We need a hollow-shaft gimbal motor in the 5208 size, which in this trade means a 52 x 8 mm stator. It's for camera rental houses that run their own gimbals and fix them on their own bench. It turns one axis of a balanced camera of up to 2.5 kg, whose centre of mass can sit 80 mm out from the output face, in any attitude. They need 0.23 N m continuously, 0.45 N m for a few seconds, and 3,270 deg/s unloaded, all at 24 V. It should still run, weaker, at 12 V. While it holds the continuous torque it may draw 12 W. Rotation is endless, and with power off the camera must swing freely by hand.

Keep it inside 66 mm diameter and 26 mm length without leads, and under 200 g. The output takes four M3 screws on a 26 mm circle. The fixed side has to suit brackets with four M3 on 26, 31 or 45 mm, the last two turned 45 degrees from the first. The arm sheds heat at about 4 K/W, in dry air from 0 to 40 C. Their three-phase drivers give 2.5 A at most, and they solder on their own driver wires. Some owners want the bore open for a slip-ring capsule, 12.5 mm across and 18.2 mm long. Others want absolute angle in steps of 0.1 degree or finer, as a pulse width, on a three-pole PicoBlade plug with 3.3 V. Build both from the same main parts, and draw up the one with angle feedback first. Bearings and angle sensor must be replaceable.

We'll make 3,000 a year in lots of a few hundred. We're a small machining and winding shop, and can carry one dedicated forming tool for this product, no more.

# The design

## What the camera asks of the motor

The continuous 0.23 N m holds a 2.5 kg camera that is 9 mm out of balance (0.23 / 25 N). The hard mechanical case is the axis level, with 25 N acting 80 mm outside the output face. That is 2 N m at the face, far more than the motor's own torque, and it all passes through the bearings. With the axis upright and the camera standing on the rotor, the same 25 N pushes along the shaft.

## Direct drive, with the magnets outside

| Choice | Alternative | Why it loses |
|---|---|---|
| Direct drive | 10:1 gearing | 0.1 mm of tooth play at 20 mm radius is 0.3 degree of slack, and the camera no longer swings freely |
| Outer rotor | Inner rotor in the same 52 mm core | The gap radius falls from 26 to about 18 mm, and torque goes with its square: half |
| 24 slots, 22 poles | 24 slots, 16 poles | 48 cogging steps a turn against 264, and a winding factor of 0.87 against 0.95 |

The core is 23 sheets of 0.35 mm, 8.05 mm high. Outside it come a 0.5 mm air gap, 22 magnets 2 mm thick and a steel ring of 57 mm bore and 60 mm diameter.

## Torque from 24 V

Each tooth carries 59 turns of 0.224 mm wire. With 61 turns of 0.212 mm the winding would reach 87 C, where 24 V gives only 0.43 N m, short of the peak. Eight coils a phase in star give 10.7 ohms between terminals: 16 coils x 1,530 mm x 1.72e-5 ohm mm / 0.0394 mm². With 1.6 T in teeth 2.7 mm wide, the winding gives 0.27 N m an ampere.

- Continuous: 0.23 / 0.269 = 0.86 A, or 7.8 W cold.
- Peak: 1.7 A, which takes 18 V cold.
- Stalled at 24 V: 2.2 A, and 2.4 A at 0 C, inside the driver's 2.5 A.
- Speed: 57 rad/s x 0.27 = 15 V of back-voltage.

The yoke is bonded straight on the aluminium hub, so heat goes through the base and cover into the arm. In a 40 C room, 9.8 W x 4 K/W plus a few degrees inside puts the winding near 83 C. Its insulation is class F, good for 155 C.

The metal outside then reaches about 80 C, and bare it would burn a hand. So a polycarbonate sleeve, 65.4 mm across, is bonded on the cover and stands 1.5 mm clear of the rotor and base. Its own heat has to be measured.

A blocked camera is worse: at 155 C the winding still takes 35 W. That is 140 K over the room, and the driver's limit never acts. Two phases need thermal cut-outs, with a trip point to be worked out between 83 and 155 C, and a place too, for only 1 mm is free over the coils.

## Two thin bearings round a 12.7 mm bore

The capsule sets the bore at 12.7 mm. A 15 x 24 x 5 bearing would leave a shaft wall of 1.15 mm, too thin to hold a hollow screw inside. The 6703, 17 x 23 x 4, leaves 2.15 mm, and an M15 x 0.5 thread fits in the shaft's end.

The bearing centres are only 8.4 mm apart. With the axis level, the front one carries 25 x 95.2 / 8.4 = 283 N. Its static rating is roughly 650 N, to be confirmed with the supplier.

A hollow lock ring screws into the shaft and clamps both inner rings and a 4.4 mm spacer on the cap's step. At 1.5 N m it pulls with about 500 N, none of it through the balls. The rear outer ring is bonded against a shoulder in the base. The front one slides, and a wave washer pushes it off the same shoulder with 123 N/mm x 0.4 mm = 49 N. About 40 N remains once end play is taken up, so a standing 25 N camera doesn't unload the rear bearing.

## Angle sensing or an open bore

A magnetic angle chip on the axis reads a ring magnet of 10 x 5 x 3 mm, 1.0 mm away. An off-axis sensor would leave the bore open, but between the 20 mm lock ring and the tips of the screws on the 26 mm circle there is only 1.5 mm of radius. So I put the chip on the axis and accept that its board closes the bore. Without board, magnet and holder, the same pieces make the open motor, with 18.5 mm of bore for the capsule.

## Fixed side and wiring

A cover carries the brackets' three hole circles and the encoder board. Its lip fits over a step on the base, and three M3 screws hold it. The base repeats the 31 and 45 mm circles for use without the cover.

The winding ends go to three pins standing on the core. These pass a slot in the base into a small board with three tinned pads, where the customer solders the driver's wires. A notch through the cover and its sleeve leaves the pads open. The encoder's three wires are held by a bead of silicone and leave by the same notch.

## Materials and how each piece is made

The one dedicated tool goes to the laminations: 69,000 a year. The other metal pieces that we make come from bar or tube.

| Piece | Material | Process and what it asks |
|---|---|---|
| Base, cover, rotor cap | 6061-T6, black anodised | Turned, then milled; seats in one chucking, journal and bearing seats masked |
| Lock ring, magnet holder, bearing spacer | 6061-T6 | Turned, with spanner holes milled in the lock ring; the spacer's ends must be parallel |
| Rotor ring | Mild steel S235, black | Turned from tube; it must carry flux |
| Lamination | M270-35A | Progressive die; one outline for all sheets |
| Phase and encoder boards | FR4 | Etched and routed |
| Sleeve | Polycarbonate, black | Turned from tube, then notched; it needs no forming tool |

Bought: 6703ZZ bearings, wave washer, N35SH magnets, pin header, AS5048A chip, plug, screws, wire and epoxy powder.

## Putting it together, and taking it apart

1. Bond and coat the core, fit the header, wind, and solder the ends to the pins.
2. Bond the core on the hub. Fit the phase board, screw it down and solder the pins.
3. Bond in the rear bearing.
4. Build the rotor: cap, ring, magnets, front bearing, spacer, wave washer.
5. Bring rotor and base together in a guide that backs the rear inner ring, because the magnets pull hard.
6. Tighten the lock ring, and bond in the holder with its magnet.
7. Bond the sleeve on the cover and the encoder board in it, both with silicone, and fit the cover at 0.3 N m a screw.

For new bearings, the cover comes off and a pin spanner turns out the lock ring with its holder. The thread locker is a removable grade, and the rear bearing's compound a low-strength one. The encoder board sits in silicone that peels.

## Check against the brief

| Target | Verdict |
|---|---|
| 0.23 N m continuous, 12 W | Met by calculation: up to 9.8 W in a 40 C room; to be tested |
| 0.45 N m peak at 24 V | At standstill, met by calculation: with the winding at 83 C, 24 V / 13.3 ohms x 0.269 = 0.48 N m, and 0.45 N m holds up to about 107 C. The coils hold 8% more copper than 61 turns of 0.212 mm would. A trial motor must show that it fits, and that the hot torque stays above 0.45 N m |
| 3,270 deg/s unloaded | Met by calculation: 15 V of 24 V |
| Runs at 12 V | Met: about 0.25 N m with the winding at 70 C, and lower speed |
| Driver limit 2.5 A | Peak torque: met, with 1.7 A. Stalled in 0 C the winding takes 2.4 A, so its resistance has to be measured |
| 66 x 26 mm | Met: 65.4 x 23.5 mm with the sleeve |
| 200 g | Met on estimate: about 185 g with encoder and sleeve, above the 157 g I aimed for; to be weighed |
| 2.5 kg at 80 mm | To be tested: bearing load 283 N |
| Free and endless rotation | Endless: met, with no stop and the encoder's lead on the fixed side. Free: no gear or brake, but cogging and bearing drag are to be tested |
| Bracket and output holes | Met; screws may enter at most 6 mm in the cover, 4.5 mm in the output and, without the cover, 4 mm in the base, for the coils lie 4.5 mm below its face |
| Capsule | Met in the open motor only |
| 0.1 degree steps | Met: 12 bits give 0.088 degree, as a pulse width, on a three-pole PicoBlade plug with 3.3 V |
| Replaceable bearings and sensor | To be tested on the bench |

Weak spots I accept:

- The short bearing spacing lets the rotor rock by an estimated 0.1 degree in its fits.
- The chip's gap must stay under about 1.3 mm, so the cover's floor has to be checked under load.
- The core is bonded to the base, so a burnt winding means a new base with its core.
- A thin bridge closes the notch at the lip. The driver's wires must be drawn through or unsoldered before the cover comes away.
- The running gap is open, which suits dry air only.

Protection of a blocked motor is still missed, and holds up the release: the model that follows has no thermal cut-outs.

The sleeve leaves both end faces bare, at about 80 C in a 40 C room, and it goes with the cover. That burn hazard stays open: the motor needs guards over the bare metal, unless the buyer, who has yet to be asked, confirms that the gimbal covers it.

design.py (build123d, millimetres) builds the pieces and their assembly, and ends with product, the parts list, where each made piece names the folder of its shop programs. Its other words: bodies: what moves as one, the first standing still; joins: how the copies of a body hold; joints: a tree, each at 0 in the pose drawn; flexible: thin and springy; cables: drawn only; order: each copy with the way it comes from, and how far; show: about six seconds of the product at work; stands: false if it is held, hung or bolted down; mounted: what a wall, door or bench holds; part_of: the larger machine; in_place: wound, tied or threaded where it sits; carries: the load of its use; yearly: how many are made in a year; spec: the ratings, loads, sizes and flows of such a product; drives: what moves each axis; tools: tool points with their payload; tolerances: datums, sizes and fits that matter, by piece.

FILE: design.py
"""Hollow-shaft gimbal motor 5208: a 24-slot, 22-pole outrunner, lying on its output face."""

import math

from build123d import *


# ---------------------------------------------------------------- shared sizes
BODY_D = 60
BORE_D = 12.7  # straight through shaft and lock ring; takes the magnet's holder, and the optional 12.5 x 18.2 capsule slip ring
LEAD_IN = 0.3
BREAK = 0.2
BONDED_PLAY = 0.02  # on the diameter of a bearing that slides in and is bonded
M3, M3_PITCH, M3_CLEAR = 3, 0.5, 3.4
INNER_PCD = 26  # four M3, in the cover and in the output face; a screw has 6.3 mm of room in the one and 5 in the other
MIDDLE_PCD, OUTER_PCD = 31, 45  # four M3 each, on the diagonals, in the cover and in the base
SCREW_PCD = 43  # the cover's three screws

# ---------------------------------------------------------------- bearings 6703ZZ
BEARING_BORE, BEARING_D, BEARING_W = 17, 23, 4
INNER_RING_D, OUTER_RING_BORE = 18.8, 21.4
SHIELD_SUNK, SHIELD_GAP = 0.3, 0.1
BEARING_SPACING, DISTANCE_BORE, DISTANCE_D = 4.4, 17.1, 18.7  # the spacer that is clamped between the inner rings
# The rear outer ring is bonded against the base's shoulder; the front one slides, and a wave washer pushes it away
WAVE_BORE, WAVE_D, WAVE_T, WAVES, WAVE_FREE, WAVE_FITTED = 19.4, 22.8, 0.3, 4, 1.4, 1

# ---------------------------------------------------------------- stator
STATOR_D, TEETH = 52, 24
SHEET, SHEETS = 0.35, 23  # each stack is gauged to 0.2, a sheet more or less; the coils then clear the cap by 0.7
STACK_H = SHEET * SHEETS
CORE_BORE, YOKE_D = 36.6, 39.6  # the yoke lies straight on the base's hub, which takes its heat
CORE_FLAT = 16.9  # two flats clock the core, and carry the pin header and the star point
TOOTH_W, SHOE_AT, SLOT_MOUTH, SLOT_R = 2.7, 25.1, 1.6, 0.2
FIRST_TOOTH = -90 + 180 / TEETH  # the winding starts at the pins; a slot, not a tooth, lies under each cover screw
EPOXY = 0.15
COIL_FROM, COIL_TO, COIL_BUILD = 20.1, 24.9, 0.9
TURNS, WIRE_D = 59, 0.224
WINDING = "AaAabBbBCcCcaAaABbBbcCcC"  # tooth by tooth; lower case is wound in reverse
STAR_D, STAR_L, STAR_Y = 1.2, 4, 18  # the sleeved star point
LINK_D, LINK_AT, LINK_STEP = 0.25, 19.2, 0.3  # wire from coil to coil, over its enamel

# ---------------------------------------------------------------- rotor
POLES, AIR_GAP = 22, 0.5
MAGNET_W, MAGNET_H, MAGNET_T, BOND = 5.5, 8, 2, 0.03
RING_BORE = STATOR_D + 2 * (AIR_GAP + MAGNET_T)
RING_H = 10.4
FACE_D, BEVEL_H, CAP_RIM_H = 52.4, 1.3, 2.8
GROOVE_D, GROOVE_DEPTH = 42, 0.3  # in the output face
LAND_D, LAND_H, WEB_H = 31, 4, 1.5
SPIGOT_D, SPIGOT_BORE, SPIGOT_H = RING_BORE - 0.04, 53.4, 4.8  # bonded in the ring, which warm aluminium would stretch if pressed
MAGNET_SEAT_H, MAGNET_SEAT_W = 3.6, MAGNET_W + 0.2  # notches that space the magnets and take their torque
STEP_D = 18.6  # bears on the front bearing's inner ring only
JOURNAL_D = BEARING_BORE  # h6: both 6703 are a push fit, and go on by their inner rings
SHAFT_SHORT = 0.6  # the lock ring clamps inner rings and spacer, even with both bearings 0.12 narrow
LOCK_THREAD, LOCK_PITCH = 15, 0.5  # M15 x 0.5
SHAFT_THREAD_L, SHAFT_RELIEF_D, RELIEF_W = 4.8, 15.2, 1.1

# ---------------------------------------------------------------- lock ring and sensing magnet
LOCK_D, LOCK_FLANGE_H, LOCK_STEM_L, LOCK_RELIEF_D = 20, 1.3, 4.1, 14.3
SPANNER_PCD, SPANNER_D, SPANNER_DEPTH, SPANNER_ANGLE = 15.6, 1.5, 0.8, 114
SENSE_D, SENSE_BORE, SENSE_H = 10, 5, 3  # a stock ring, magnetised across its diameter, flush in the middle of the lock ring
HOLDER_D, HOLDER_BORE, HOLDER_L = BORE_D - 0.04, 8, 6  # bonded in the lock ring's bore
HOLDER_HEAD_D = 13.1  # its cone seats in the lock ring's lead-in, which centres it and stops it flush
HOLDER_LAND = LEAD_IN - (HOLDER_HEAD_D - BORE_D) / 2
SENSE_POCKET_D = SENSE_D + 0.1  # room for the adhesive

# ---------------------------------------------------------------- base
RUNNING_GAP, BASE_RIM_H, REGISTER_H, REGISTER_D = 0.5, 2.5, 1, 56.9
PLATE_T = REGISTER_H + BASE_RIM_H
PLATE_D, PLATE_EDGE_T, SKIRT_BORE = 49, 1.8, 57.4  # a channel lightens the plate outside its holes
HUB_D, HUB_FLAT = CORE_BORE - 0.08, CORE_FLAT - 0.05  # bonded in the core
CORE_STOP_D = 37.6
HUB_BORE, HUB_HOLLOW, TUBE_D = 32, 7, 25.6  # a groove between hub and bearing tube lightens them
TUBE_SUNK = 1.4  # the tube ends short of the hub, and leaves room for the tips of the payload's screws
HUB_THREAD_L, HUB_DRILL_L = 4, 5  # the blind holes over the hub
SEAT_D = BEARING_D + BONDED_PLAY  # the rear 6703's seat
FRONT_SEAT_D = BEARING_D  # H6: the front 6703 slides in it, and keeps the rotor from rocking
PHASE_W, PHASE_L, PHASE_R, PHASE_T, PHASE_Y, POCKET_PLAY = 16.6, 11, 2, 1.2, -20, 0.2
PIN_PITCH, PIN_Y, PIN_D, PIN_HOLE, PIN_ABOVE = 2.54, 1.6, 0.8, 1.1, 1.2
HEADER_W, HEADER_H = 2.4, 1  # stands on the core; the winder wraps each winding end on a pin, where it is soldered
PIN_SOLDER_D, PIN_SOLDER_H = 1.5, 0.5
PAD_Y, PAD_W, PAD_L, PAD_TIN = -3, 1.9, 3, 0.3
FIX_X, FIX_HOLE = 6, 1.8
M16, M16_PITCH, FIX_L, FIX_HEAD_D, FIX_EDGE, FIX_CROSS_DEPTH = 1.6, 0.35, 3, 2.4, 0.1, 0.4  # the board's M1.6 screws
FIX_SUNK = 0.1  # their heads lie just under the board's face
FIX_SINK_D = FIX_HEAD_D + 2 * (FIX_EDGE + FIX_SUNK)
LEAD_SLOT_L, LEAD_SLOT_W = 8.2, 3  # passes the pins with their wraps

# ---------------------------------------------------------------- cover
COVER_H, COVER_FLOOR, COVER_CHAMFER, COVER_HOLE_D = 7.3, 3, 1.5, 13
LIP_BORE, LIP_DEPTH, COVER_BORE = 57, 2.6, 54.6
NOTCH_W, NOTCH_BACK, NOTCH_R, BRIDGE_H = 10.4, 17.9, 2.5, 1.2
SCREW_L, SCREW_HEAD_D, SCREW_EDGE, SCREW_KEY, SCREW_KEY_DEPTH = 10, 6, 0.2, 2, 1.7  # DIN 7991 M3
SINK_D = SCREW_HEAD_D + 2 * SCREW_EDGE
RECESS_DEPTH, RECESS_PLAY = 1.4, 0.1  # a round seat centres the encoder board on the axis

# ---------------------------------------------------------------- sleeve
SLEEVE_D, SLEEVE_BORE = 65.4, 63  # keeps hands off the hot metal, and stands 1.5 clear of rotor and base
SLEEVE_FRONT, SLEEVE_SHORT = 1, 0.5  # it ends behind the output face, and short of the cover's rear face
SLEEVE_LAND_AT, SLEEVE_PLAY = 4, 0.2  # its land is bonded round the cover with silicone, which lets it grow when warm

# ---------------------------------------------------------------- encoder
# The motor is sold plain or with this encoder, whose board lies behind the cover's centre hole and whose magnet sits in the
# mouth of the bore. The plain motor is the same pieces without board and holder, open from end to end. The slip ring is the
# customer's option. Of these fits only the one with the encoder is drawn
ENCODER_D, ENCODER_FLATS, ENCODER_T = 18, 16, 1.2  # a disc; adhesive fills the seat beside its two flats
ENCODER_HOLE_X, ENCODER_HOLE_D = 6, 2  # two holes, by which a jig turns its pads toward the notch
CHIP_H = 1.2  # one AS5048A in TSSOP-14, on the axis
RECESS_D = ENCODER_D + 2 * RECESS_PLAY
LEAD_D, LEAD_PAD_PITCH, LEAD_PAD_Y = 0.9, 2.5, -6.6  # three wires, soldered to the board
LEAD_X, LEAD_PITCH = 5.7, 1.1  # they pass beside a mounting hole, clear of its screw's tip
LEAD_COLOURS, LEAD_TWISTS = ["white", "red", "black"], 3
GRIP_Y, GRIP_W, GRIP_L, GRIP_H = -15.8, 4, 2.4, 1.6  # a bead of silicone takes the lead's pull
PLUG_W, PLUG_L, PLUG_H, PLUG_PITCH, PLUG_WALL = 5.5, 4, 3.2, 1.25, 0.5  # Molex PicoBlade 51021-0300
PLUG_X, PLUG_Y = 3.6, -60

# ---------------------------------------------------------------- heights above the output face
Z_CORE = MAGNET_SEAT_H
Z_CORE_TOP = Z_CORE + STACK_H
Z_HEADER = Z_CORE_TOP + EPOXY
Z_FRONT_BEARING = SPIGOT_H
Z_WAVE = Z_FRONT_BEARING + BEARING_W
Z_REAR_BEARING = Z_WAVE + BEARING_SPACING
Z_SKIRT = CAP_RIM_H + RING_H + RUNNING_GAP
Z_COVER = Z_SKIRT + BASE_RIM_H
Z_BASE = Z_COVER + REGISTER_H
Z_LOCK = Z_BASE + LOCK_FLANGE_H
Z_TOP = Z_COVER + COVER_H
Z_COVER_FLOOR = Z_TOP - COVER_FLOOR
Z_ENCODER = Z_COVER_FLOOR + RECESS_DEPTH
SHAFT_H = Z_BASE - SHAFT_SHORT
BASE_H = Z_BASE - Z_CORE
PIN_L = Z_BASE + PIN_ABOVE - Z_HEADER

# ---------------------------------------------------------------- what the motor gives
MEAN_TURN = 2 * (STACK_H + TOOTH_W + 4 * EPOXY) + math.pi * COIL_BUILD
COIL_WIRE = TURNS * MEAN_TURN + 25  # with its two ends
WIRE_AREA = math.pi * WIRE_D**2 / 4
OHMS = 2 * TEETH / 3 * COIL_WIRE * 1.72e-5 / WIRE_AREA
TOOTH_FLUX = 1.6 * 0.95 * TOOTH_W * STACK_H * 1e-6  # 1.6 T at least under load, in a stack that is 95% iron
NM_PER_AMP = 1.65 * POLES / 2 * TEETH / 3 * TURNS * 0.95 * TOOTH_FLUX  # 0.27: 0.32 N m at 12.8 V, 0.60 at 24 V
SENSE_GAP = Z_ENCODER - ENCODER_T - CHIP_H - Z_LOCK  # 1.0: the chip's Hall circle lies in 46 mT, and asks for 30 to 70
WAVE_RATE = 2e5 * (WAVE_D - WAVE_BORE) / 2 * WAVE_T**3 * WAVES**4 / (2.4 * ((WAVE_D + WAVE_BORE) / 2) ** 3) * WAVE_D / WAVE_BORE  # 123 N a mm
PRELOAD = WAVE_RATE * (WAVE_FREE - WAVE_FITTED)  # 49 N; 40 N with the bearings' end play taken up, more than the payload weighs


def polar(radius, angle):
    return radius * math.cos(math.radians(angle)), radius * math.sin(math.radians(angle))


def bolt_circle(pcd, count, start):
    return [polar(pcd / 2, start + k * 360 / count) for k in range(count)]


INNER_HOLES = bolt_circle(INNER_PCD, 4, 0)
MIDDLE_HOLES = bolt_circle(MIDDLE_PCD, 4, 45)
OUTER_HOLES = bolt_circle(OUTER_PCD, 4, 45)
SCREW_HOLES = bolt_circle(SCREW_PCD, 3, 90)
SPANNER_HOLES = bolt_circle(SPANNER_PCD, 2, 0)
PIN_XS = [-PIN_PITCH, 0, PIN_PITCH]
FIX_XS = [-FIX_X, FIX_X]
ENCODER_HOLE_XS = [-ENCODER_HOLE_X, ENCODER_HOLE_X]
LEAD_PAD_XS = [-LEAD_PAD_PITCH, 0, LEAD_PAD_PITCH]
LEAD_XS = [LEAD_X + k * LEAD_PITCH for k in (-1, 0, 1)]
TOOTH_ANGLES = [FIRST_TOOTH + k * 360 / TEETH for k in range(TEETH)]
POLE_ANGLES = [k * 360 / POLES for k in range(POLES)]


def half_section(*corners):
    """The sketch to revolve, from corners (diameter, z) or (diameter, z, chamfer)."""
    with BuildSketch(Plane.XZ) as section:
        Polygon(*[(c[0] / 2, c[1]) for c in corners], align=None)
        for d, z, size in (c for c in corners if len(c) == 3):
            chamfer(section.vertices().sort_by_distance((d / 2, z, 0))[0], size)
    return section.sketch


def make_rotor_cap():
    """Output face, spigot for the rotor ring and hollow shaft in one; z = 0 is the output face."""
    thread_end = SHAFT_H - SHAFT_THREAD_L
    with BuildPart() as cap:
        revolve(half_section(
            (BORE_D, 0, BREAK), (FACE_D, 0), (BODY_D, BEVEL_H), (BODY_D, CAP_RIM_H, BREAK), (SPIGOT_D, CAP_RIM_H),
            (SPIGOT_D, SPIGOT_H, LEAD_IN), (SPIGOT_BORE, SPIGOT_H), (SPIGOT_BORE, WEB_H), (LAND_D, WEB_H), (LAND_D, LAND_H),
            (STEP_D, LAND_H), (STEP_D, SPIGOT_H), (JOURNAL_D, SPIGOT_H), (JOURNAL_D, SHAFT_H, LEAD_IN),
            (LOCK_THREAD, SHAFT_H, BREAK), (LOCK_THREAD, thread_end + RELIEF_W), (SHAFT_RELIEF_D, thread_end + RELIEF_W),
            (SHAFT_RELIEF_D, thread_end), (BORE_D, thread_end)), Axis.Z)
        # the fine ring in the output face
        revolve(half_section((GROOVE_D - 2 * GROOVE_DEPTH, 0), (GROOVE_D + 2 * GROOVE_DEPTH, 0), (GROOVE_D, GROOVE_DEPTH)),
                Axis.Z, mode=Mode.SUBTRACT)
        with BuildSketch(Plane.XY.offset(MAGNET_SEAT_H)):
            with PolarLocations((SPIGOT_BORE + SPIGOT_D) / 4, POLES):
                Rectangle(2 * MAGNET_T, MAGNET_SEAT_W)
        extrude(amount=SPIGOT_H, mode=Mode.SUBTRACT)
        with Locations(*INNER_HOLES):
            Hole(M3 / 2)
    return cap.part


def make_rotor_ring():
    """The steel yoke behind the magnets; z = 0 lies on the cap's rim."""
    with BuildPart() as ring:
        revolve(half_section((RING_BORE, 0, LEAD_IN), (BODY_D, 0, BREAK), (BODY_D, RING_H, BREAK), (RING_BORE, RING_H, LEAD_IN)), Axis.Z)
    return ring.part


def make_magnet():
    """An arc about the origin, magnetised along its radius."""
    with BuildPart() as magnet:
        with BuildSketch() as arc:
            Circle(RING_BORE / 2 - BOND)
            Circle(STATOR_D / 2 + AIR_GAP, mode=Mode.SUBTRACT)
            Rectangle(BODY_D, MAGNET_W, align=(Align.MIN, Align.CENTER), mode=Mode.INTERSECT)
            chamfer(arc.vertices(), BREAK)
        extrude(amount=MAGNET_H)
    return magnet.part


def make_lock_ring():
    """A hollow screw that clamps both inner rings and their spacer on the shaft; z = 0 bears on the rear inner ring."""
    with BuildPart() as lock:
        revolve(half_section(
            (BORE_D, -LOCK_STEM_L), (LOCK_THREAD, -LOCK_STEM_L, LEAD_IN), (LOCK_THREAD, -RELIEF_W), (LOCK_RELIEF_D, -RELIEF_W),
            (LOCK_RELIEF_D, 0), (LOCK_D, 0), (LOCK_D, LOCK_FLANGE_H, BREAK), (BORE_D, LOCK_FLANGE_H, LEAD_IN)), Axis.Z)
        with Locations(*[(x, y, LOCK_FLANGE_H) for x, y in SPANNER_HOLES]):
            Hole(SPANNER_D / 2, SPANNER_DEPTH)
    return lock.part


def make_magnet_holder():
    """A bush that carries the sensing magnet in the lock ring's bore; z = 0 is its face."""
    cone_end = -HOLDER_LAND - (HOLDER_HEAD_D - HOLDER_D) / 2
    with BuildPart() as holder:
        revolve(half_section(
            (HOLDER_BORE, -HOLDER_L, BREAK), (HOLDER_D, -HOLDER_L, LEAD_IN), (HOLDER_D, cone_end), (HOLDER_HEAD_D, -HOLDER_LAND),
            (HOLDER_HEAD_D, 0), (SENSE_POCKET_D, 0, BREAK), (SENSE_POCKET_D, -SENSE_H), (HOLDER_BORE, -SENSE_H)), Axis.Z)
    return holder.part


def make_sensing_magnet():
    """z = 0 is the face toward the chip."""
    with BuildPart() as magnet:
        revolve(half_section((SENSE_BORE, -SENSE_H), (SENSE_D, -SENSE_H), (SENSE_D, 0), (SENSE_BORE, 0)), Axis.Z)
        chamfer(magnet.edges().filter_by(GeomType.CIRCLE), BREAK)
    return magnet.part


def make_inner_ring():
    with BuildPart() as ring:
        revolve(half_section((BEARING_BORE, 0, BREAK), (INNER_RING_D, 0), (INNER_RING_D, BEARING_W), (BEARING_BORE, BEARING_W, BREAK)), Axis.Z)
    return ring.part


def make_outer_ring():
    """With its balls and both shields."""
    shield_bore, shield_top = INNER_RING_D + SHIELD_GAP, BEARING_W - SHIELD_SUNK
    with BuildPart() as ring:
        revolve(half_section(
            (OUTER_RING_BORE, 0), (BEARING_D, 0, BREAK), (BEARING_D, BEARING_W, BREAK), (OUTER_RING_BORE, BEARING_W),
            (OUTER_RING_BORE, shield_top), (shield_bore, shield_top), (shield_bore, SHIELD_SUNK), (OUTER_RING_BORE, SHIELD_SUNK)), Axis.Z)
    return ring.part


def make_bearing_spacer():
    with BuildPart() as spacer:
        revolve(half_section((DISTANCE_BORE, 0, BREAK), (DISTANCE_D, 0), (DISTANCE_D, BEARING_SPACING), (DISTANCE_BORE, BEARING_SPACING, BREAK)), Axis.Z)
    return spacer.part


def make_wave_washer():
    """At its free height, about z = 0."""
    rise, steps = (WAVE_FREE - WAVE_T) / 2, 8
    with BuildPart() as washer:
        for wave in range(WAVES):
            for k in range(steps + 1):
                angle = (wave + k / steps) * 360 / WAVES
                with BuildSketch(Plane.XZ.rotated((0, 0, angle))):
                    with Locations(((WAVE_D + WAVE_BORE) / 4, rise * math.sin(2 * math.pi * k / steps))):
                        Rectangle((WAVE_D - WAVE_BORE) / 2, WAVE_T)
            loft()
    return washer.part


def flatted_circle(d, flat):
    """A circle with two flats, at y = -flat and y = flat."""
    with BuildSketch() as sketch:
        Circle(d / 2)
        Rectangle(2 * d, 2 * flat, mode=Mode.INTERSECT)
    return sketch.sketch


def make_base():
    """Plate, hub for the core and bearing tube; z = 0 is the rear face."""
    skirt, core_top = -PLATE_T, STACK_H - BASE_H
    front_seat, tube_end, hollow = Z_WAVE + WAVE_FITTED - Z_BASE, TUBE_SUNK - BASE_H, HUB_HOLLOW - BASE_H
    with BuildPart() as base:
        revolve(half_section(
            (SEAT_D, 0, LEAD_IN), (REGISTER_D, 0, LEAD_IN), (REGISTER_D, -REGISTER_H), (BODY_D, -REGISTER_H, BREAK), (BODY_D, skirt, BREAK),
            (SKIRT_BORE, skirt), (SKIRT_BORE, -PLATE_EDGE_T), (PLATE_D, -PLATE_EDGE_T), (PLATE_D, -PLATE_T), (CORE_STOP_D, -PLATE_T),
            (CORE_STOP_D, core_top), (HUB_D, core_top), (HUB_D, -BASE_H, LEAD_IN), (HUB_BORE, -BASE_H, BREAK), (HUB_BORE, hollow),
            (TUBE_D, hollow), (TUBE_D, tube_end), (FRONT_SEAT_D, tube_end, LEAD_IN), (FRONT_SEAT_D, front_seat),
            (OUTER_RING_BORE, front_seat), (OUTER_RING_BORE, -BEARING_W), (SEAT_D, -BEARING_W)), Axis.Z)
        with BuildSketch(Plane.XY.offset(skirt)):
            Circle(YOKE_D / 2)
            Rectangle(BODY_D, 2 * HUB_FLAT, mode=Mode.SUBTRACT)
        extrude(amount=-BASE_H, mode=Mode.SUBTRACT)
        # pocket for the phase board, and the slot under its pins
        with BuildSketch():
            with Locations((0, PHASE_Y)):
                RectangleRounded(PHASE_W + 2 * POCKET_PLAY, PHASE_L + 2 * POCKET_PLAY, PHASE_R + POCKET_PLAY)
        extrude(amount=-PHASE_T, mode=Mode.SUBTRACT)
        with BuildSketch():
            with Locations((0, PHASE_Y + PIN_Y)):
                SlotOverall(LEAD_SLOT_L, LEAD_SLOT_W)
        extrude(amount=-PLATE_T, mode=Mode.SUBTRACT)
        with Locations(*OUTER_HOLES, *SCREW_HOLES):
            CounterSinkHole(M3 / 2, M3 / 2 + BREAK / 2, counter_sink_angle=90)
        with Locations(*MIDDLE_HOLES):
            CounterSinkHole(M3 / 2, M3 / 2 + BREAK / 2, HUB_THREAD_L, counter_sink_angle=90)
            Hole((M3 - M3_PITCH) / 2, HUB_DRILL_L)
        with Locations(*[(x, PHASE_Y) for x in FIX_XS]):
            Hole(M16 / 2)
    return base.part


def slot_corners():
    """One slot about +x, from its floor out through its mouth."""
    half = 180 / TEETH

    def on_tooth(along, across):
        (x, y), (u, v) = polar(along, half), polar(across, half - 90)
        return x + u, y + v

    root, neck = on_tooth(YOKE_D / 2, TOOTH_W / 2), on_tooth(SHOE_AT, TOOTH_W / 2)
    lip = (neck[0] + (neck[1] - SLOT_MOUTH / 2) * math.tan(math.radians(half)), SLOT_MOUTH / 2)
    side = [root, neck, lip, (STATOR_D / 2 + 1, SLOT_MOUTH / 2)]
    return [(x, -y) for x, y in side] + side[::-1]


def slot_sketch(lining=0.0):
    with BuildSketch() as slot:
        Polygon(*slot_corners(), align=None)
        fillet(slot.vertices(), SLOT_R)
        if lining:
            offset(amount=-lining)
    return slot.sketch


def tooth_ring(lining=0.0):
    """Yoke and teeth, or the same with lined slots."""
    slot = slot_sketch(lining)
    with BuildSketch() as ring:
        Circle(STATOR_D / 2)
        with PolarLocations(0, TEETH, FIRST_TOOTH + 180 / TEETH):
            add(slot, mode=Mode.SUBTRACT)
    return ring.sketch


def make_lamination():
    teeth, bore = tooth_ring(), flatted_circle(CORE_BORE, CORE_FLAT)
    with BuildPart() as lamination:
        with BuildSketch():
            add(teeth)
            add(bore, mode=Mode.SUBTRACT)
        extrude(amount=SHEET)
    return lamination.part


def make_slot_insulation():
    """Epoxy fused over the slots and both ends of the teeth; the pole faces and what meets the base stay bare."""
    lined, bare, masked = tooth_ring(EPOXY), tooth_ring(), flatted_circle(CORE_STOP_D + 2 * EPOXY, CORE_FLAT + EPOXY)
    with BuildPart() as coat:
        with BuildSketch(Plane.XY.offset(-EPOXY)):
            add(lined)
            Circle(STATOR_D / 2 - 2 * EPOXY, mode=Mode.INTERSECT)
            add(masked, mode=Mode.SUBTRACT)
        extrude(amount=STACK_H + 2 * EPOXY)
        extrude(bare, amount=STACK_H, dir=(0, 0, 1), mode=Mode.SUBTRACT)
    return coat.part


def make_coil():
    """The 59 turns round a tooth that points along +x; z = 0 is the middle of the stack."""
    w, h = TOOTH_W + 2 * EPOXY, STACK_H + 2 * EPOXY
    with BuildPart() as coil:
        with BuildSketch(Plane.YZ.offset(COIL_FROM)):
            RectangleRounded(w + 2 * COIL_BUILD, h + 2 * COIL_BUILD, COIL_BUILD + EPOXY)
        extrude(amount=COIL_TO - COIL_FROM)
        fillet([e for end in coil.faces().filter_by(Axis.X) for e in end.edges()], COIL_BUILD / 2)
        with BuildSketch(Plane.YZ):
            Rectangle(w, h)
        extrude(amount=STATOR_D, mode=Mode.SUBTRACT)
    return coil.part


def make_star_splice():
    """Lies along x, on z = 0."""
    with BuildPart() as splice:
        with BuildSketch(Plane.YZ):
            SlotOverall(1.5 * STAR_D, STAR_D, align=(Align.CENTER, Align.MIN))
        extrude(amount=STAR_L / 2, both=True)
    return splice.part


def make_phase_board():
    with BuildPart() as board:
        with BuildSketch():
            RectangleRounded(PHASE_W, PHASE_L, PHASE_R)
            with Locations(*[(x, PIN_Y) for x in PIN_XS]):
                Circle(PIN_HOLE / 2, mode=Mode.SUBTRACT)
        extrude(amount=PHASE_T)
        with Locations(*[(x, 0, PHASE_T) for x in FIX_XS]):
            CounterSinkHole(FIX_HOLE / 2, FIX_SINK_D / 2, counter_sink_angle=90)
    return board.part


def make_header_body():
    with BuildPart() as body:
        with BuildSketch():
            SlotOverall(len(PIN_XS) * PIN_PITCH, HEADER_W)
            with Locations(*[(x, 0) for x in PIN_XS]):
                Circle(PIN_D / 2, mode=Mode.SUBTRACT)
        extrude(amount=HEADER_H)
    return body.part


def make_phase_pin():
    """z = 0 is the underside of the header; the pointed tip finds its hole in the board."""
    with BuildPart() as pin:
        revolve(half_section((0, BREAK), (PIN_D, BREAK), (PIN_D, PIN_L, LEAD_IN), (0, PIN_L)), Axis.Z)
    return pin.part


def make_pin_solder():
    """The fillet round a pin; z = 0 is the board's face."""
    with BuildPart() as solder:
        revolve(half_section((PIN_D, 0), (PIN_SOLDER_D, 0), (PIN_D + BREAK, PIN_SOLDER_H), (PIN_D, PIN_SOLDER_H)), Axis.Z)
    return solder.part


def make_pad_solder():
    """The cushion of solder on a pad, ready for the driver's wire."""
    with BuildPart() as solder:
        with BuildSketch():
            SlotOverall(PAD_L, PAD_W, rotation=90)
        extrude(amount=PAD_TIN)
        fillet(solder.edges().group_by(Axis.Z)[-1], PAD_TIN - 0.05)
    return solder.part


def make_board_screw():
    """z = 0 is the top of its head."""
    cone_end = -FIX_EDGE - (FIX_HEAD_D - M16) / 2
    with BuildPart() as screw:
        revolve(half_section((0, -FIX_L), (M16, -FIX_L, BREAK), (M16, cone_end), (FIX_HEAD_D, -FIX_EDGE), (FIX_HEAD_D, 0), (0, 0)), Axis.Z)
        with BuildSketch():
            Rectangle(M16, M16_PITCH)
            Rectangle(M16_PITCH, M16)
        extrude(amount=-FIX_CROSS_DEPTH, mode=Mode.SUBTRACT)
    return screw.part


def make_cover():
    """The fixed mount; z = 0 is its lip."""
    floor = COVER_H - COVER_FLOOR
    seat = floor + RECESS_DEPTH
    with BuildPart() as cover:
        revolve(half_section(
            (LIP_BORE, 0, LEAD_IN), (BODY_D, 0, BREAK), (BODY_D, COVER_H, COVER_CHAMFER), (COVER_HOLE_D, COVER_H, BREAK / 2),
            (COVER_HOLE_D, seat), (RECESS_D, seat), (RECESS_D, floor, LEAD_IN), (COVER_BORE, floor), (COVER_BORE, LIP_DEPTH),
            (LIP_BORE, LIP_DEPTH)), Axis.Z)
        # the notch over the phase board leaves a bridge at the lip
        with BuildSketch(Plane.XY.offset(BRIDGE_H)):
            with Locations((0, -NOTCH_BACK)):
                RectangleRounded(NOTCH_W, BODY_D / 2, NOTCH_R, align=(Align.CENTER, Align.MAX))
        extrude(amount=COVER_H, mode=Mode.SUBTRACT)
        with Locations(*INNER_HOLES, *MIDDLE_HOLES, *OUTER_HOLES):
            Hole(M3 / 2)
        with Locations(*[(x, y, COVER_H) for x, y in SCREW_HOLES]):
            CounterSinkHole(M3_CLEAR / 2, SINK_D / 2, counter_sink_angle=90)
    return cover.part


def make_sleeve():
    """Its cone seats on the cover's chamfer; z = 0 is the cover's lip."""
    front, top = SLEEVE_FRONT - Z_COVER, COVER_H - SLEEVE_SHORT
    land_d, cone_start = BODY_D + SLEEVE_PLAY, COVER_H - COVER_CHAMFER - SLEEVE_PLAY / 2
    with BuildPart() as sleeve:
        revolve(half_section(
            (SLEEVE_BORE, front), (SLEEVE_D, front, BREAK), (SLEEVE_D, top, BREAK), (BODY_D - 2 * (COVER_CHAMFER - SLEEVE_SHORT), top),
            (land_d, cone_start), (land_d, SLEEVE_LAND_AT), (SLEEVE_BORE, SLEEVE_LAND_AT)), Axis.Z)
        # the wires' way out, in line with the cover's notch
        with BuildSketch():
            Rectangle(NOTCH_W, BODY_D, align=(Align.CENTER, Align.MAX))
        extrude(amount=COVER_H, mode=Mode.SUBTRACT)
    return sleeve.part


def make_cover_screw():
    """z = 0 is the top of its head."""
    cone_end = -SCREW_EDGE - (SCREW_HEAD_D - M3) / 2
    with BuildPart() as screw:
        revolve(half_section((0, -SCREW_L), (M3, -SCREW_L, LEAD_IN), (M3, cone_end), (SCREW_HEAD_D, -SCREW_EDGE), (SCREW_HEAD_D, 0), (0, 0)), Axis.Z)
        with BuildSketch():
            RegularPolygon(SCREW_KEY / 2, 6, major_radius=False)
        extrude(amount=-SCREW_KEY_DEPTH, mode=Mode.SUBTRACT)
    return screw.part


def make_encoder_board():
    """Parts side up; it is turned over about y to go into the cover."""
    with BuildPart() as board:
        with BuildSketch():
            Circle(ENCODER_D / 2)
            Rectangle(ENCODER_FLATS, 2 * ENCODER_D, mode=Mode.INTERSECT)
            with Locations(*[(x, 0) for x in ENCODER_HOLE_XS]):
                Circle(ENCODER_HOLE_D / 2, mode=Mode.SUBTRACT)
        extrude(amount=ENCODER_T)
    return board.part


def make_lead_grip():
    """Hangs from z = 0, with the three wires along y."""
    with BuildPart() as grip:
        Box(GRIP_W, GRIP_L, GRIP_H, align=(Align.CENTER, Align.CENTER, Align.MAX))
        fillet(grip.edges().group_by(Axis.Z)[0], LEAD_IN)
        with BuildSketch(Plane.XZ):
            with Locations(*[(x - LEAD_X, -GRIP_H / 2) for x in LEAD_XS]):
                Circle(LEAD_D / 2)
        extrude(amount=GRIP_L, both=True, mode=Mode.SUBTRACT)
    return grip.part


def make_encoder_plug():
    """Lies on z = 0; the wires enter at y = 0, and it mates toward -y."""
    with BuildPart() as plug:
        Box(PLUG_W - 2 * PLUG_WALL, PLUG_L, PLUG_H - PLUG_WALL, align=(Align.CENTER, Align.MAX, Align.MIN))
        # the flange that fingers pull by, and two ribs that key it
        Box(PLUG_W, 2 * PLUG_WALL, PLUG_H, align=(Align.CENTER, Align.MAX, Align.MIN))
        with GridLocations(2 * PLUG_PITCH, 0, 2, 1):
            Box(PLUG_WALL, PLUG_L, PLUG_H, align=(Align.CENTER, Align.MAX, Align.MIN))
        with BuildSketch(Plane.XZ):
            with Locations(*[(k * PLUG_PITCH, PLUG_H / 2) for k in (-1, 0, 1)]):
                Rectangle(LEAD_D, LEAD_D + PLUG_WALL)
        extrude(amount=PLUG_L - PLUG_WALL, mode=Mode.SUBTRACT)
    return plug.part

if __name__ == "__main__":
    lamination, coil, magnet = make_lamination(), make_coil(), make_magnet()
    inner_ring, outer_ring, pin_solder = make_inner_ring(), make_outer_ring(), make_pin_solder()
    pin, solder, board_screw, cover_screw = make_phase_pin(), make_pad_solder(), make_board_screw(), make_cover_screw()
    assembly = Compound(children=[
        Location((0, 0, Z_BASE)) * make_base(),  # Base-1
        *[Location((0, 0, Z_CORE + k * SHEET)) * lamination for k in range(SHEETS)],  # Lamination
        Location((0, 0, Z_CORE)) * make_slot_insulation(),  # Slot insulation-1
        *[Location((0, 0, Z_CORE + STACK_H / 2), a) * coil for a in TOOTH_ANGLES],  # Coil
        Location((0, STAR_Y, Z_HEADER)) * make_star_splice(),  # Star splice-1
        Location((0, PHASE_Y + PIN_Y, Z_HEADER)) * make_header_body(),  # Header body-1
        *[Location((x, PHASE_Y + PIN_Y, Z_HEADER)) * pin for x in PIN_XS],  # Phase pin
        Location((0, PHASE_Y, Z_BASE - PHASE_T)) * make_phase_board(),  # Phase board-1
        *[Location((x, PHASE_Y + PIN_Y, Z_BASE)) * pin_solder for x in PIN_XS],  # Pin solder
        *[Location((x, PHASE_Y + PAD_Y, Z_BASE)) * solder for x in PIN_XS],  # Pad solder
        *[Location((x, PHASE_Y, Z_BASE - FIX_SUNK)) * board_screw for x in FIX_XS],  # Board screw
        *[Location((0, 0, z)) * outer_ring for z in (Z_FRONT_BEARING, Z_REAR_BEARING)],  # Bearing outer ring
        *[Location((0, 0, z)) * inner_ring for z in (Z_FRONT_BEARING, Z_REAR_BEARING)],  # Bearing inner ring
        Location((0, 0, Z_WAVE)) * make_bearing_spacer(),  # Bearing spacer-1
        Location((0, 0, Z_WAVE + WAVE_FITTED / 2)) * make_wave_washer(),  # Wave washer-1
        Location((0, 0, 0)) * make_rotor_cap(),  # Rotor cap-1
        Location((0, 0, CAP_RIM_H)) * make_rotor_ring(),  # Rotor ring-1
        *[Location((0, 0, MAGNET_SEAT_H), a) * magnet for a in POLE_ANGLES[0::2]],  # North magnet
        *[Location((0, 0, MAGNET_SEAT_H), a) * magnet for a in POLE_ANGLES[1::2]],  # South magnet
        Location((0, 0, Z_BASE), SPANNER_ANGLE) * make_lock_ring(),  # Lock ring-1
        Location((0, 0, Z_LOCK)) * make_magnet_holder(),  # Magnet holder-1
        Location((0, 0, Z_LOCK)) * make_sensing_magnet(),  # Sensing magnet-1
        Location((0, 0, Z_COVER)) * make_cover(),  # Cover-1
        Location((0, 0, Z_COVER)) * make_sleeve(),  # Sleeve-1
        Location((0, 0, Z_ENCODER), (0, 180, 0)) * make_encoder_board(),  # Encoder board-1
        Location((LEAD_X, GRIP_Y, Z_COVER_FLOOR)) * make_lead_grip(),  # Lead grip-1
        Location((PLUG_X, PLUG_Y, 0)) * make_encoder_plug(),  # Encoder plug-1
        *[Location((x, y, Z_TOP)) * cover_screw for x, y in SCREW_HOLES],  # Cover screw
    ])


def copies(name, count):
    return [f"{name}-{k + 1}" for k in range(count)]


def thread(male, d, pitch, x, y, z0, z1):
    return {"male": male, "d": d, "pitch": pitch, "from": [x, y, z0], "to": [x, y, z1]}


def way(radius, angle, z, heading):
    """A point of a wire on the stator; heading is 0 outward, 90 anticlockwise, 180 inward."""
    return ["stator", [*polar(radius, angle), z], [*polar(1, angle + heading), 0]]


def phase_wires(phase):
    """One phase in series: from its pin, through its eight coils, to the star point. C is wound clockwise, away from A and B."""
    sense = -1 if phase == 2 else 1
    teeth = [a for a, letter in zip(TOOTH_ANGLES, WINDING) if letter.upper() == "ABC"[phase]][::sense]
    side, turn = 2 * sense, 9  # degrees from a tooth's middle to a coil's end, and for a wire to come round
    low, middle, high = Z_HEADER + COIL_BUILD / 2, Z_HEADER + COIL_BUILD + LINK_D / 2, Z_HEADER + HEADER_H + 2 * LINK_D
    lane = LINK_AT + phase * LINK_STEP

    def run(a, b, z):
        toward = math.copysign(1, b - a)
        a, b = a + toward * turn, b - toward * turn
        steps = math.ceil(abs(b - a) / 20)
        return [way(lane, a + (b - a) * k / steps, z, toward * 90) for k in range(steps + 1)]

    def coil_end(angle, heading):
        return way(COIL_FROM, angle, low, heading)

    x, y = PIN_XS[-1 - phase], PHASE_Y + PIN_Y
    if x:
        wires = [[["stator", [x, y, high], [0, -1, 0]], way(COIL_FROM + COIL_BUILD, teeth[0], middle, 0)]]
    else:
        wires = [[way(-y, -90, high, 45), *run(-90, teeth[0] - side, high), coil_end(teeth[0] - side, 45)]]
    for a, b in zip(teeth, teeth[1:]):
        near = abs(b - a) < 2 * 360 / TEETH
        between = [way(LINK_AT + LINK_STEP, (a + b) / 2, low, sense * 90)] if near else run(a + side, b - side, middle)
        wires.append([coil_end(a + side, sense * 130), *between, coil_end(b - side, sense * 50)])
    last = teeth[-1] + side
    toward = math.copysign(1, 90 - last)
    mouth = ["stator", [toward * STAR_L / 2, STAR_Y + (phase - 1) * LINK_STEP, Z_HEADER + STAR_D / 2], [-toward, 0, 0]]
    wires.append([coil_end(last, toward * 135), *run(last, 90 - toward * 1.5 * turn, high), mouth])
    return [{"d": LINK_D, "finish": "copper", "through": wire} for wire in wires]


def encoder_wire(k):
    """From its pad through the grip, then twisted with the two others through the notch and down to the plug."""
    out, level = [0, -1, 0], Z_COVER_FLOOR - GRIP_H / 2
    bundle = Spline((LEAD_X, -NOTCH_BACK - 2, level - LEAD_D / 2), (PLUG_X, -LIP_BORE / 2, level - LEAD_D / 2), (PLUG_X, PLUG_Y + 6, PLUG_H / 2),
                    tangents=(out, out, out))

    def twisted(t):
        across, up = polar(0.6 * LEAD_D, 210 - 120 * k + 360 * LEAD_TWISTS * t)
        return bundle @ t + Vector(across, 0, 0) + (bundle % t).cross(Vector(1, 0, 0)) * up

    steps = 6 * LEAD_TWISTS
    twist = [(list(twisted(t)), list((twisted(t + 0.01) - twisted(t - 0.01)).normalized())) for t in ((n + 0.5) / steps for n in range(steps))]
    pad = Vector(LEAD_PAD_XS[k], LEAD_PAD_Y, Z_ENCODER - ENCODER_T - LEAD_D / 2)
    away = Vector(LEAD_XS[k], (LEAD_PAD_Y + GRIP_Y) / 2, level - LEAD_D * 2 / 3) - pad
    points = [(list(pad), list(away.normalized())),
              ([LEAD_XS[k], GRIP_Y + GRIP_L / 2, level], out), ([LEAD_XS[k], GRIP_Y - GRIP_L / 2, level], out), *twist,
              *[([PLUG_X + (k - 1) * PLUG_PITCH, y, PLUG_H / 2], out) for y in (PLUG_Y, PLUG_Y - PLUG_L + PLUG_WALL)]]
    return {"d": LEAD_D, "finish": f"{LEAD_COLOURS[k]} plastic", "through": [["stator", *point] for point in points]}


LAMINATIONS, COILS = copies("Lamination", SHEETS), copies("Coil", TEETH)
MAGNETS = copies("North magnet", POLES // 2) + copies("South magnet", POLES // 2)
MAGNET_GRAMS = round(7.5e-3 * MAGNET_W * MAGNET_H * MAGNET_T, 2)
SENSE_GRAMS = round(7.5e-3 * math.pi / 4 * (SENSE_D**2 - SENSE_BORE**2) * SENSE_H, 2)
BEARING = "ball bearing 6703ZZ 17x23x4"
HEADER = f"pin header 1x3, pitch {PIN_PITCH}, tinned round pins {PIN_D}, 3 A"
ABOVE, BELOW = [0, 0, 1], [0, 0, -1]
ANODISED = "black anodised"

product = {
    "name": "Hollow-shaft gimbal motor 5208",
    "yearly": 3000,
    "pieces": {
        "Base": {"folder": "base", "material": "aluminium 6061-T6", "finish": ANODISED},
        "Cover": {"folder": "cover", "material": "aluminium 6061-T6", "finish": ANODISED},
        "Sleeve": {"folder": "sleeve", "material": "polycarbonate", "finish": "black plastic"},
        "Rotor cap": {"folder": "rotor_cap", "material": "aluminium 6061-T6", "finish": ANODISED,
                      "threads": [thread(False, LOCK_THREAD, LOCK_PITCH, 0, 0, SHAFT_H, SHAFT_H - SHAFT_THREAD_L + RELIEF_W)]},
        "Rotor ring": {"folder": "rotor_ring", "material": "mild steel S235", "finish": "black paint"},  # a gloss electrocoat
        "Lock ring": {"folder": "lock_ring", "material": "aluminium 6061-T6", "finish": "aluminium",
                      "threads": [thread(True, LOCK_THREAD, LOCK_PITCH, 0, 0, -RELIEF_W, -LOCK_STEM_L)]},
        "Magnet holder": {"folder": "magnet_holder", "material": "aluminium 6061-T6", "finish": "aluminium"},
        "Bearing spacer": {"folder": "bearing_spacer", "material": "aluminium 6061-T6", "finish": "aluminium"},
        "Lamination": {"folder": "lamination", "material": "electrical steel M270-35A", "finish": "steel"},
        "Phase board": {"folder": "phase_board", "material": "FR4", "finish": "black plastic"},
        "Encoder board": {"folder": "encoder_board", "material": "FR4", "finish": "black plastic"},
        "Slot insulation": {"bought": "insulating epoxy resin, class F", "material": "epoxy resin", "finish": "green plastic", "grams": 0.8},
        "Coil": {"bought": f"enamelled copper wire {WIRE_D} mm, class F, {TURNS} turns", "material": "copper", "finish": "copper",
                 "grams": round(8.96e-3 * COIL_WIRE * WIRE_AREA, 2)},
        "Star splice": {"bought": "insulated splice terminal for magnet wire, 3 A", "material": "brass", "finish": "white plastic", "grams": 0.05},
        "North magnet": {"bought": "neodymium arc magnet N35SH 5.5x8x2, north inside", "material": "neodymium", "finish": "nickel", "grams": MAGNET_GRAMS},
        "South magnet": {"bought": "neodymium arc magnet N35SH 5.5x8x2, south inside", "material": "neodymium", "finish": "nickel", "grams": MAGNET_GRAMS},
        "Sensing magnet": {"bought": f"neodymium ring magnet N35SH {SENSE_D}x{SENSE_BORE}x{SENSE_H}, diametric, nickel plated", "material": "neodymium",
                           "finish": "nickel", "grams": SENSE_GRAMS},
        "Bearing outer ring": {"bought": BEARING, "material": "bearing steel 100Cr6", "finish": "steel", "grams": 2.6},
        "Bearing inner ring": {"bought": BEARING, "material": "bearing steel 100Cr6", "finish": "steel", "grams": 1.4},
        "Wave washer": {"bought": f"wave spring washer {WAVE_BORE}x{WAVE_D}x{WAVE_T} for 6703, {WAVES} waves, {PRELOAD:.0f} N at {WAVE_FITTED} mm",
                        "material": "spring steel", "finish": "blackened steel", "grams": 0.27, "flexible": True},
        "Header body": {"bought": HEADER, "material": "PBT-GF30 V0", "finish": "black plastic", "grams": 0.03},
        "Phase pin": {"bought": HEADER, "material": "brass", "finish": "tin", "grams": 0.027},
        "Pin solder": {"bought": "solder preform SAC305, ring 1.5x0.8", "material": "tin", "finish": "tin", "grams": 0.003},
        "Lead grip": {"bought": "neutral-cure silicone adhesive resin", "material": "silicone rubber", "finish": "black rubber", "grams": 0.02},
        "Encoder plug": {"bought": "Molex PicoBlade 51021-0300 plug, 3 pole, 1 A", "material": "nylon", "finish": "white plastic", "grams": 0.06},
        "Pad solder": {"bought": "solder preform SAC305, 2x3", "material": "tin", "finish": "tin", "grams": 0.011},
        "Board screw": {"bought": "micro countersunk screw JCIS 10-70 M1.6x3", "material": "steel", "finish": "blackened steel", "grams": 0.06,
                        "threads": [thread(True, M16, M16_PITCH, 0, 0, -FIX_EDGE - FIX_CROSS_DEPTH, -FIX_L)]},
        "Cover screw": {"bought": "countersunk socket screw DIN 7991 M3x10", "material": "steel", "finish": "blackened steel", "grams": 0.6,
                        "threads": [thread(True, M3, M3_PITCH, 0, 0, -SCREW_KEY_DEPTH, -SCREW_L)]},
    },
    "bodies": {
        "stator": ["Base-1", "Cover-1"],
        "rotor": ["Rotor cap-1", "Rotor ring-1", "Lock ring-1", "Magnet holder-1", "Sensing magnet-1", "Bearing spacer-1",
                  *copies("Bearing inner ring", 2), *MAGNETS],
    },
    "joins": [
        *[[name, "Base-1", "glue"] for name in LAMINATIONS],
        *[[lower, upper, "glue"] for lower, upper in zip(LAMINATIONS, LAMINATIONS[1:])],
        ["Slot insulation-1", LAMINATIONS[0], "glue"], ["Slot insulation-1", LAMINATIONS[-1], "glue"],  # fused on every sheet
        *[[name, "Slot insulation-1", "glue"] for name in COILS],  # wound tight and held by baked varnish
        ["Star splice-1", "Slot insulation-1", "glue"], ["Header body-1", "Slot insulation-1", "glue"],
        *[[name, "Phase board-1", "solder"] for name in copies("Pin solder", 3) + copies("Pad solder", 3)],
        *[[name, pin, "solder"] for name, pin in zip(copies("Pin solder", 3), copies("Phase pin", 3))],
        ["Bearing outer ring-2", "Base-1", "glue"],  # a low-strength retaining compound, so that it can be changed
        ["Rotor ring-1", "Rotor cap-1", "glue"],
        *[[name, "Rotor ring-1", "glue"] for name in MAGNETS],
        ["Lock ring-1", "Rotor cap-1", "glue"],
        *[[name, "Base-1", "glue"] for name in copies("Cover screw", 3) + copies("Board screw", 2)],
        ["Magnet holder-1", "Lock ring-1", "glue"],  # a low-strength retaining compound; it pushes out from the output side
        ["Sensing magnet-1", "Magnet holder-1", "glue"],  # epoxy
        ["Encoder board-1", "Cover-1", "glue"],  # a neutral-cure silicone that peels off when the board is changed
        ["Lead grip-1", "Cover-1", "glue"],
        ["Sleeve-1", "Cover-1", "glue"],  # neutral-cure silicone
    ],
    "joints": [{"name": "spin", "type": "hinge", "on": "stator", "moves": "rotor", "at": [0, 0, Z_CORE + STACK_H / 2], "axis": [0, 0, 1]}],
    # Direct drive, endless. Rated is 0.86 A: bolted to an arm of 4 K/W the winding settles at 66 C in a room of 25 C, and
    # at 83 C in one of 40. Peak is 1.7 A, for seconds, which 24 V drives up to 107 C. Unloaded it reaches its speed from 16.5 V.
    "drives": [{"joint": "spin", "by": ["Lamination-12", "North magnet-1"], "rated": 0.23, "peak": 0.45, "speed": 3270, "brake": False}],
    "tools": [{"on": "Rotor cap-1", "at": [0, 0, 0], "payload_kg": 2.5}],  # balanced on the axis
    # Motor rail: 12 to 24 V from the gimbal's three-phase driver, 2.2 A stalled at 24 V, soldered to the three pads of the
    #   phase board. Each pad leads to a pin, each pin through eight coils to the star splice, and the current returns
    #   through the other two phases. Fuse, current limit and stop are the driver's. There is no brake.
    # Encoder rail: 3.3 V, 15 mA from the gimbal's controller through the plug: black ground, red supply, white the angle,
    #   which the AS5048A gives as a pulse width of 12 bits at 1 kHz. The chip needs no program and no calibration; the
    #   controller notes the electrical zero once. The board's row of spare pads gives all 14 bits by SPI.
    "cables": [*phase_wires(0), *phase_wires(1), *phase_wires(2), encoder_wire(0), encoder_wire(1), encoder_wire(2)],
    "order": [
        {"put": ["Base-1"]},
        {"group": "wound core", "steps": [
            {"put": LAMINATIONS[:1]},
            *[{"put": [name], "from": ABOVE, "travel": 5} for name in LAMINATIONS[1:]],
            {"put": ["Slot insulation-1"], "in_place": "poured"},  # sprayed as powder and baked
            {"put": ["Header body-1", *copies("Phase pin", 3)], "from": ABOVE, "travel": 5},  # in a jig that takes the flats
            {"put": COILS, "in_place": "wound"},
            {"put": ["Star splice-1"], "from": ABOVE, "travel": 5}]},
        {"put": ["@wound core"], "from": BELOW, "travel": 20},
        {"group": "phase board", "steps": [
            {"put": ["Phase board-1"]},
            {"put": copies("Pad solder", 3), "from": ABOVE, "travel": 3}]},
        {"put": ["@phase board"], "from": ABOVE, "travel": 8},
        {"put": copies("Board screw", 2), "from": ABOVE, "travel": 8},
        {"put": copies("Pin solder", 3), "from": ABOVE, "travel": 3},
        {"put": ["Bearing outer ring-2", "Bearing inner ring-2"], "from": ABOVE, "travel": 10},
        {"group": "bell", "steps": [
            {"put": ["Rotor cap-1"]},
            {"put": ["Rotor ring-1"], "from": ABOVE, "travel": 18},
            {"put": MAGNETS, "from": ABOVE, "travel": 15},
            {"put": ["Bearing outer ring-1", "Bearing inner ring-1"], "from": ABOVE, "travel": 15},
            {"put": ["Bearing spacer-1"], "from": ABOVE, "travel": 10},
            {"put": ["Wave washer-1"], "from": ABOVE, "travel": 10}]},
        {"put": ["@bell"], "from": BELOW, "travel": 20},  # in a guide that backs the rear inner ring, for the magnets pull it in
        {"put": ["Lock ring-1"], "from": ABOVE, "travel": 10},  # tightened to 1.5 N m, none of which reaches the balls
        {"group": "magnet", "steps": [
            {"put": ["Magnet holder-1"]},
            {"put": ["Sensing magnet-1"], "from": ABOVE, "travel": 6}]},
        {"put": ["@magnet"], "from": ABOVE, "travel": 10},
        {"group": "cover", "steps": [
            {"put": ["Cover-1"]},
            {"put": ["Sleeve-1"], "from": ABOVE, "travel": 25},  # its notch in line with the cover's
            {"put": ["Encoder board-1"], "from": BELOW, "travel": 10},  # with its lead soldered on; all solder is lead-free SAC305
            {"put": ["Lead grip-1"], "in_place": "poured"}]},
        {"put": ["@cover"], "from": ABOVE, "travel": 25},
        {"put": copies("Cover screw", 3), "from": ABOVE, "travel": 15},  # tightened to 0.3 N m, which draws the cover's lip on the base's rim
        {"put": ["Encoder plug-1"], "from": ABOVE, "travel": 10},
    ],
    # Journal and seats are masked for anodising, and keep their turned sizes.
    "tolerances": {"Rotor cap": {"features": [{"at": [JOURNAL_D / 2, 0, Z_WAVE], "size": "h6", "ra": 0.8}]},
                   "Base": {"features": [{"at": [FRONT_SEAT_D / 2, 0, Z_WAVE - Z_BASE], "size": "H6", "ra": 0.8}]}},
    "show": [{"move": {"spin": 90}, "seconds": 1.2}, {"move": {"spin": -90}, "seconds": 1.6},
             {"move": {"spin": 720}, "seconds": 3.2, "steady": True}],
    "stands": False, "mounted": ["Cover-1"], "part_of": "camera gimbal",
    "carries": [{"on": ["Rotor cap-1"], "newtons": 25}],
    "spec": {"grams": 185, "size": [SLEEVE_D, None, Z_TOP], "volts": 24, "watts": 12,
             "mates": [["Cover-1", f"PCD {INNER_PCD}"], ["Cover-1", f"PCD {OUTER_PCD}"], ["Rotor cap-1", f"PCD {INNER_PCD}"]],
             "loads": [{"joint": "spin", "newton_metres": 0.45},
                       {"on": "Rotor cap-1", "newtons": 25, "way": [1, 0, 0], "at": [0, 0, -80]}]},  # a camera on its arm, axis level
}
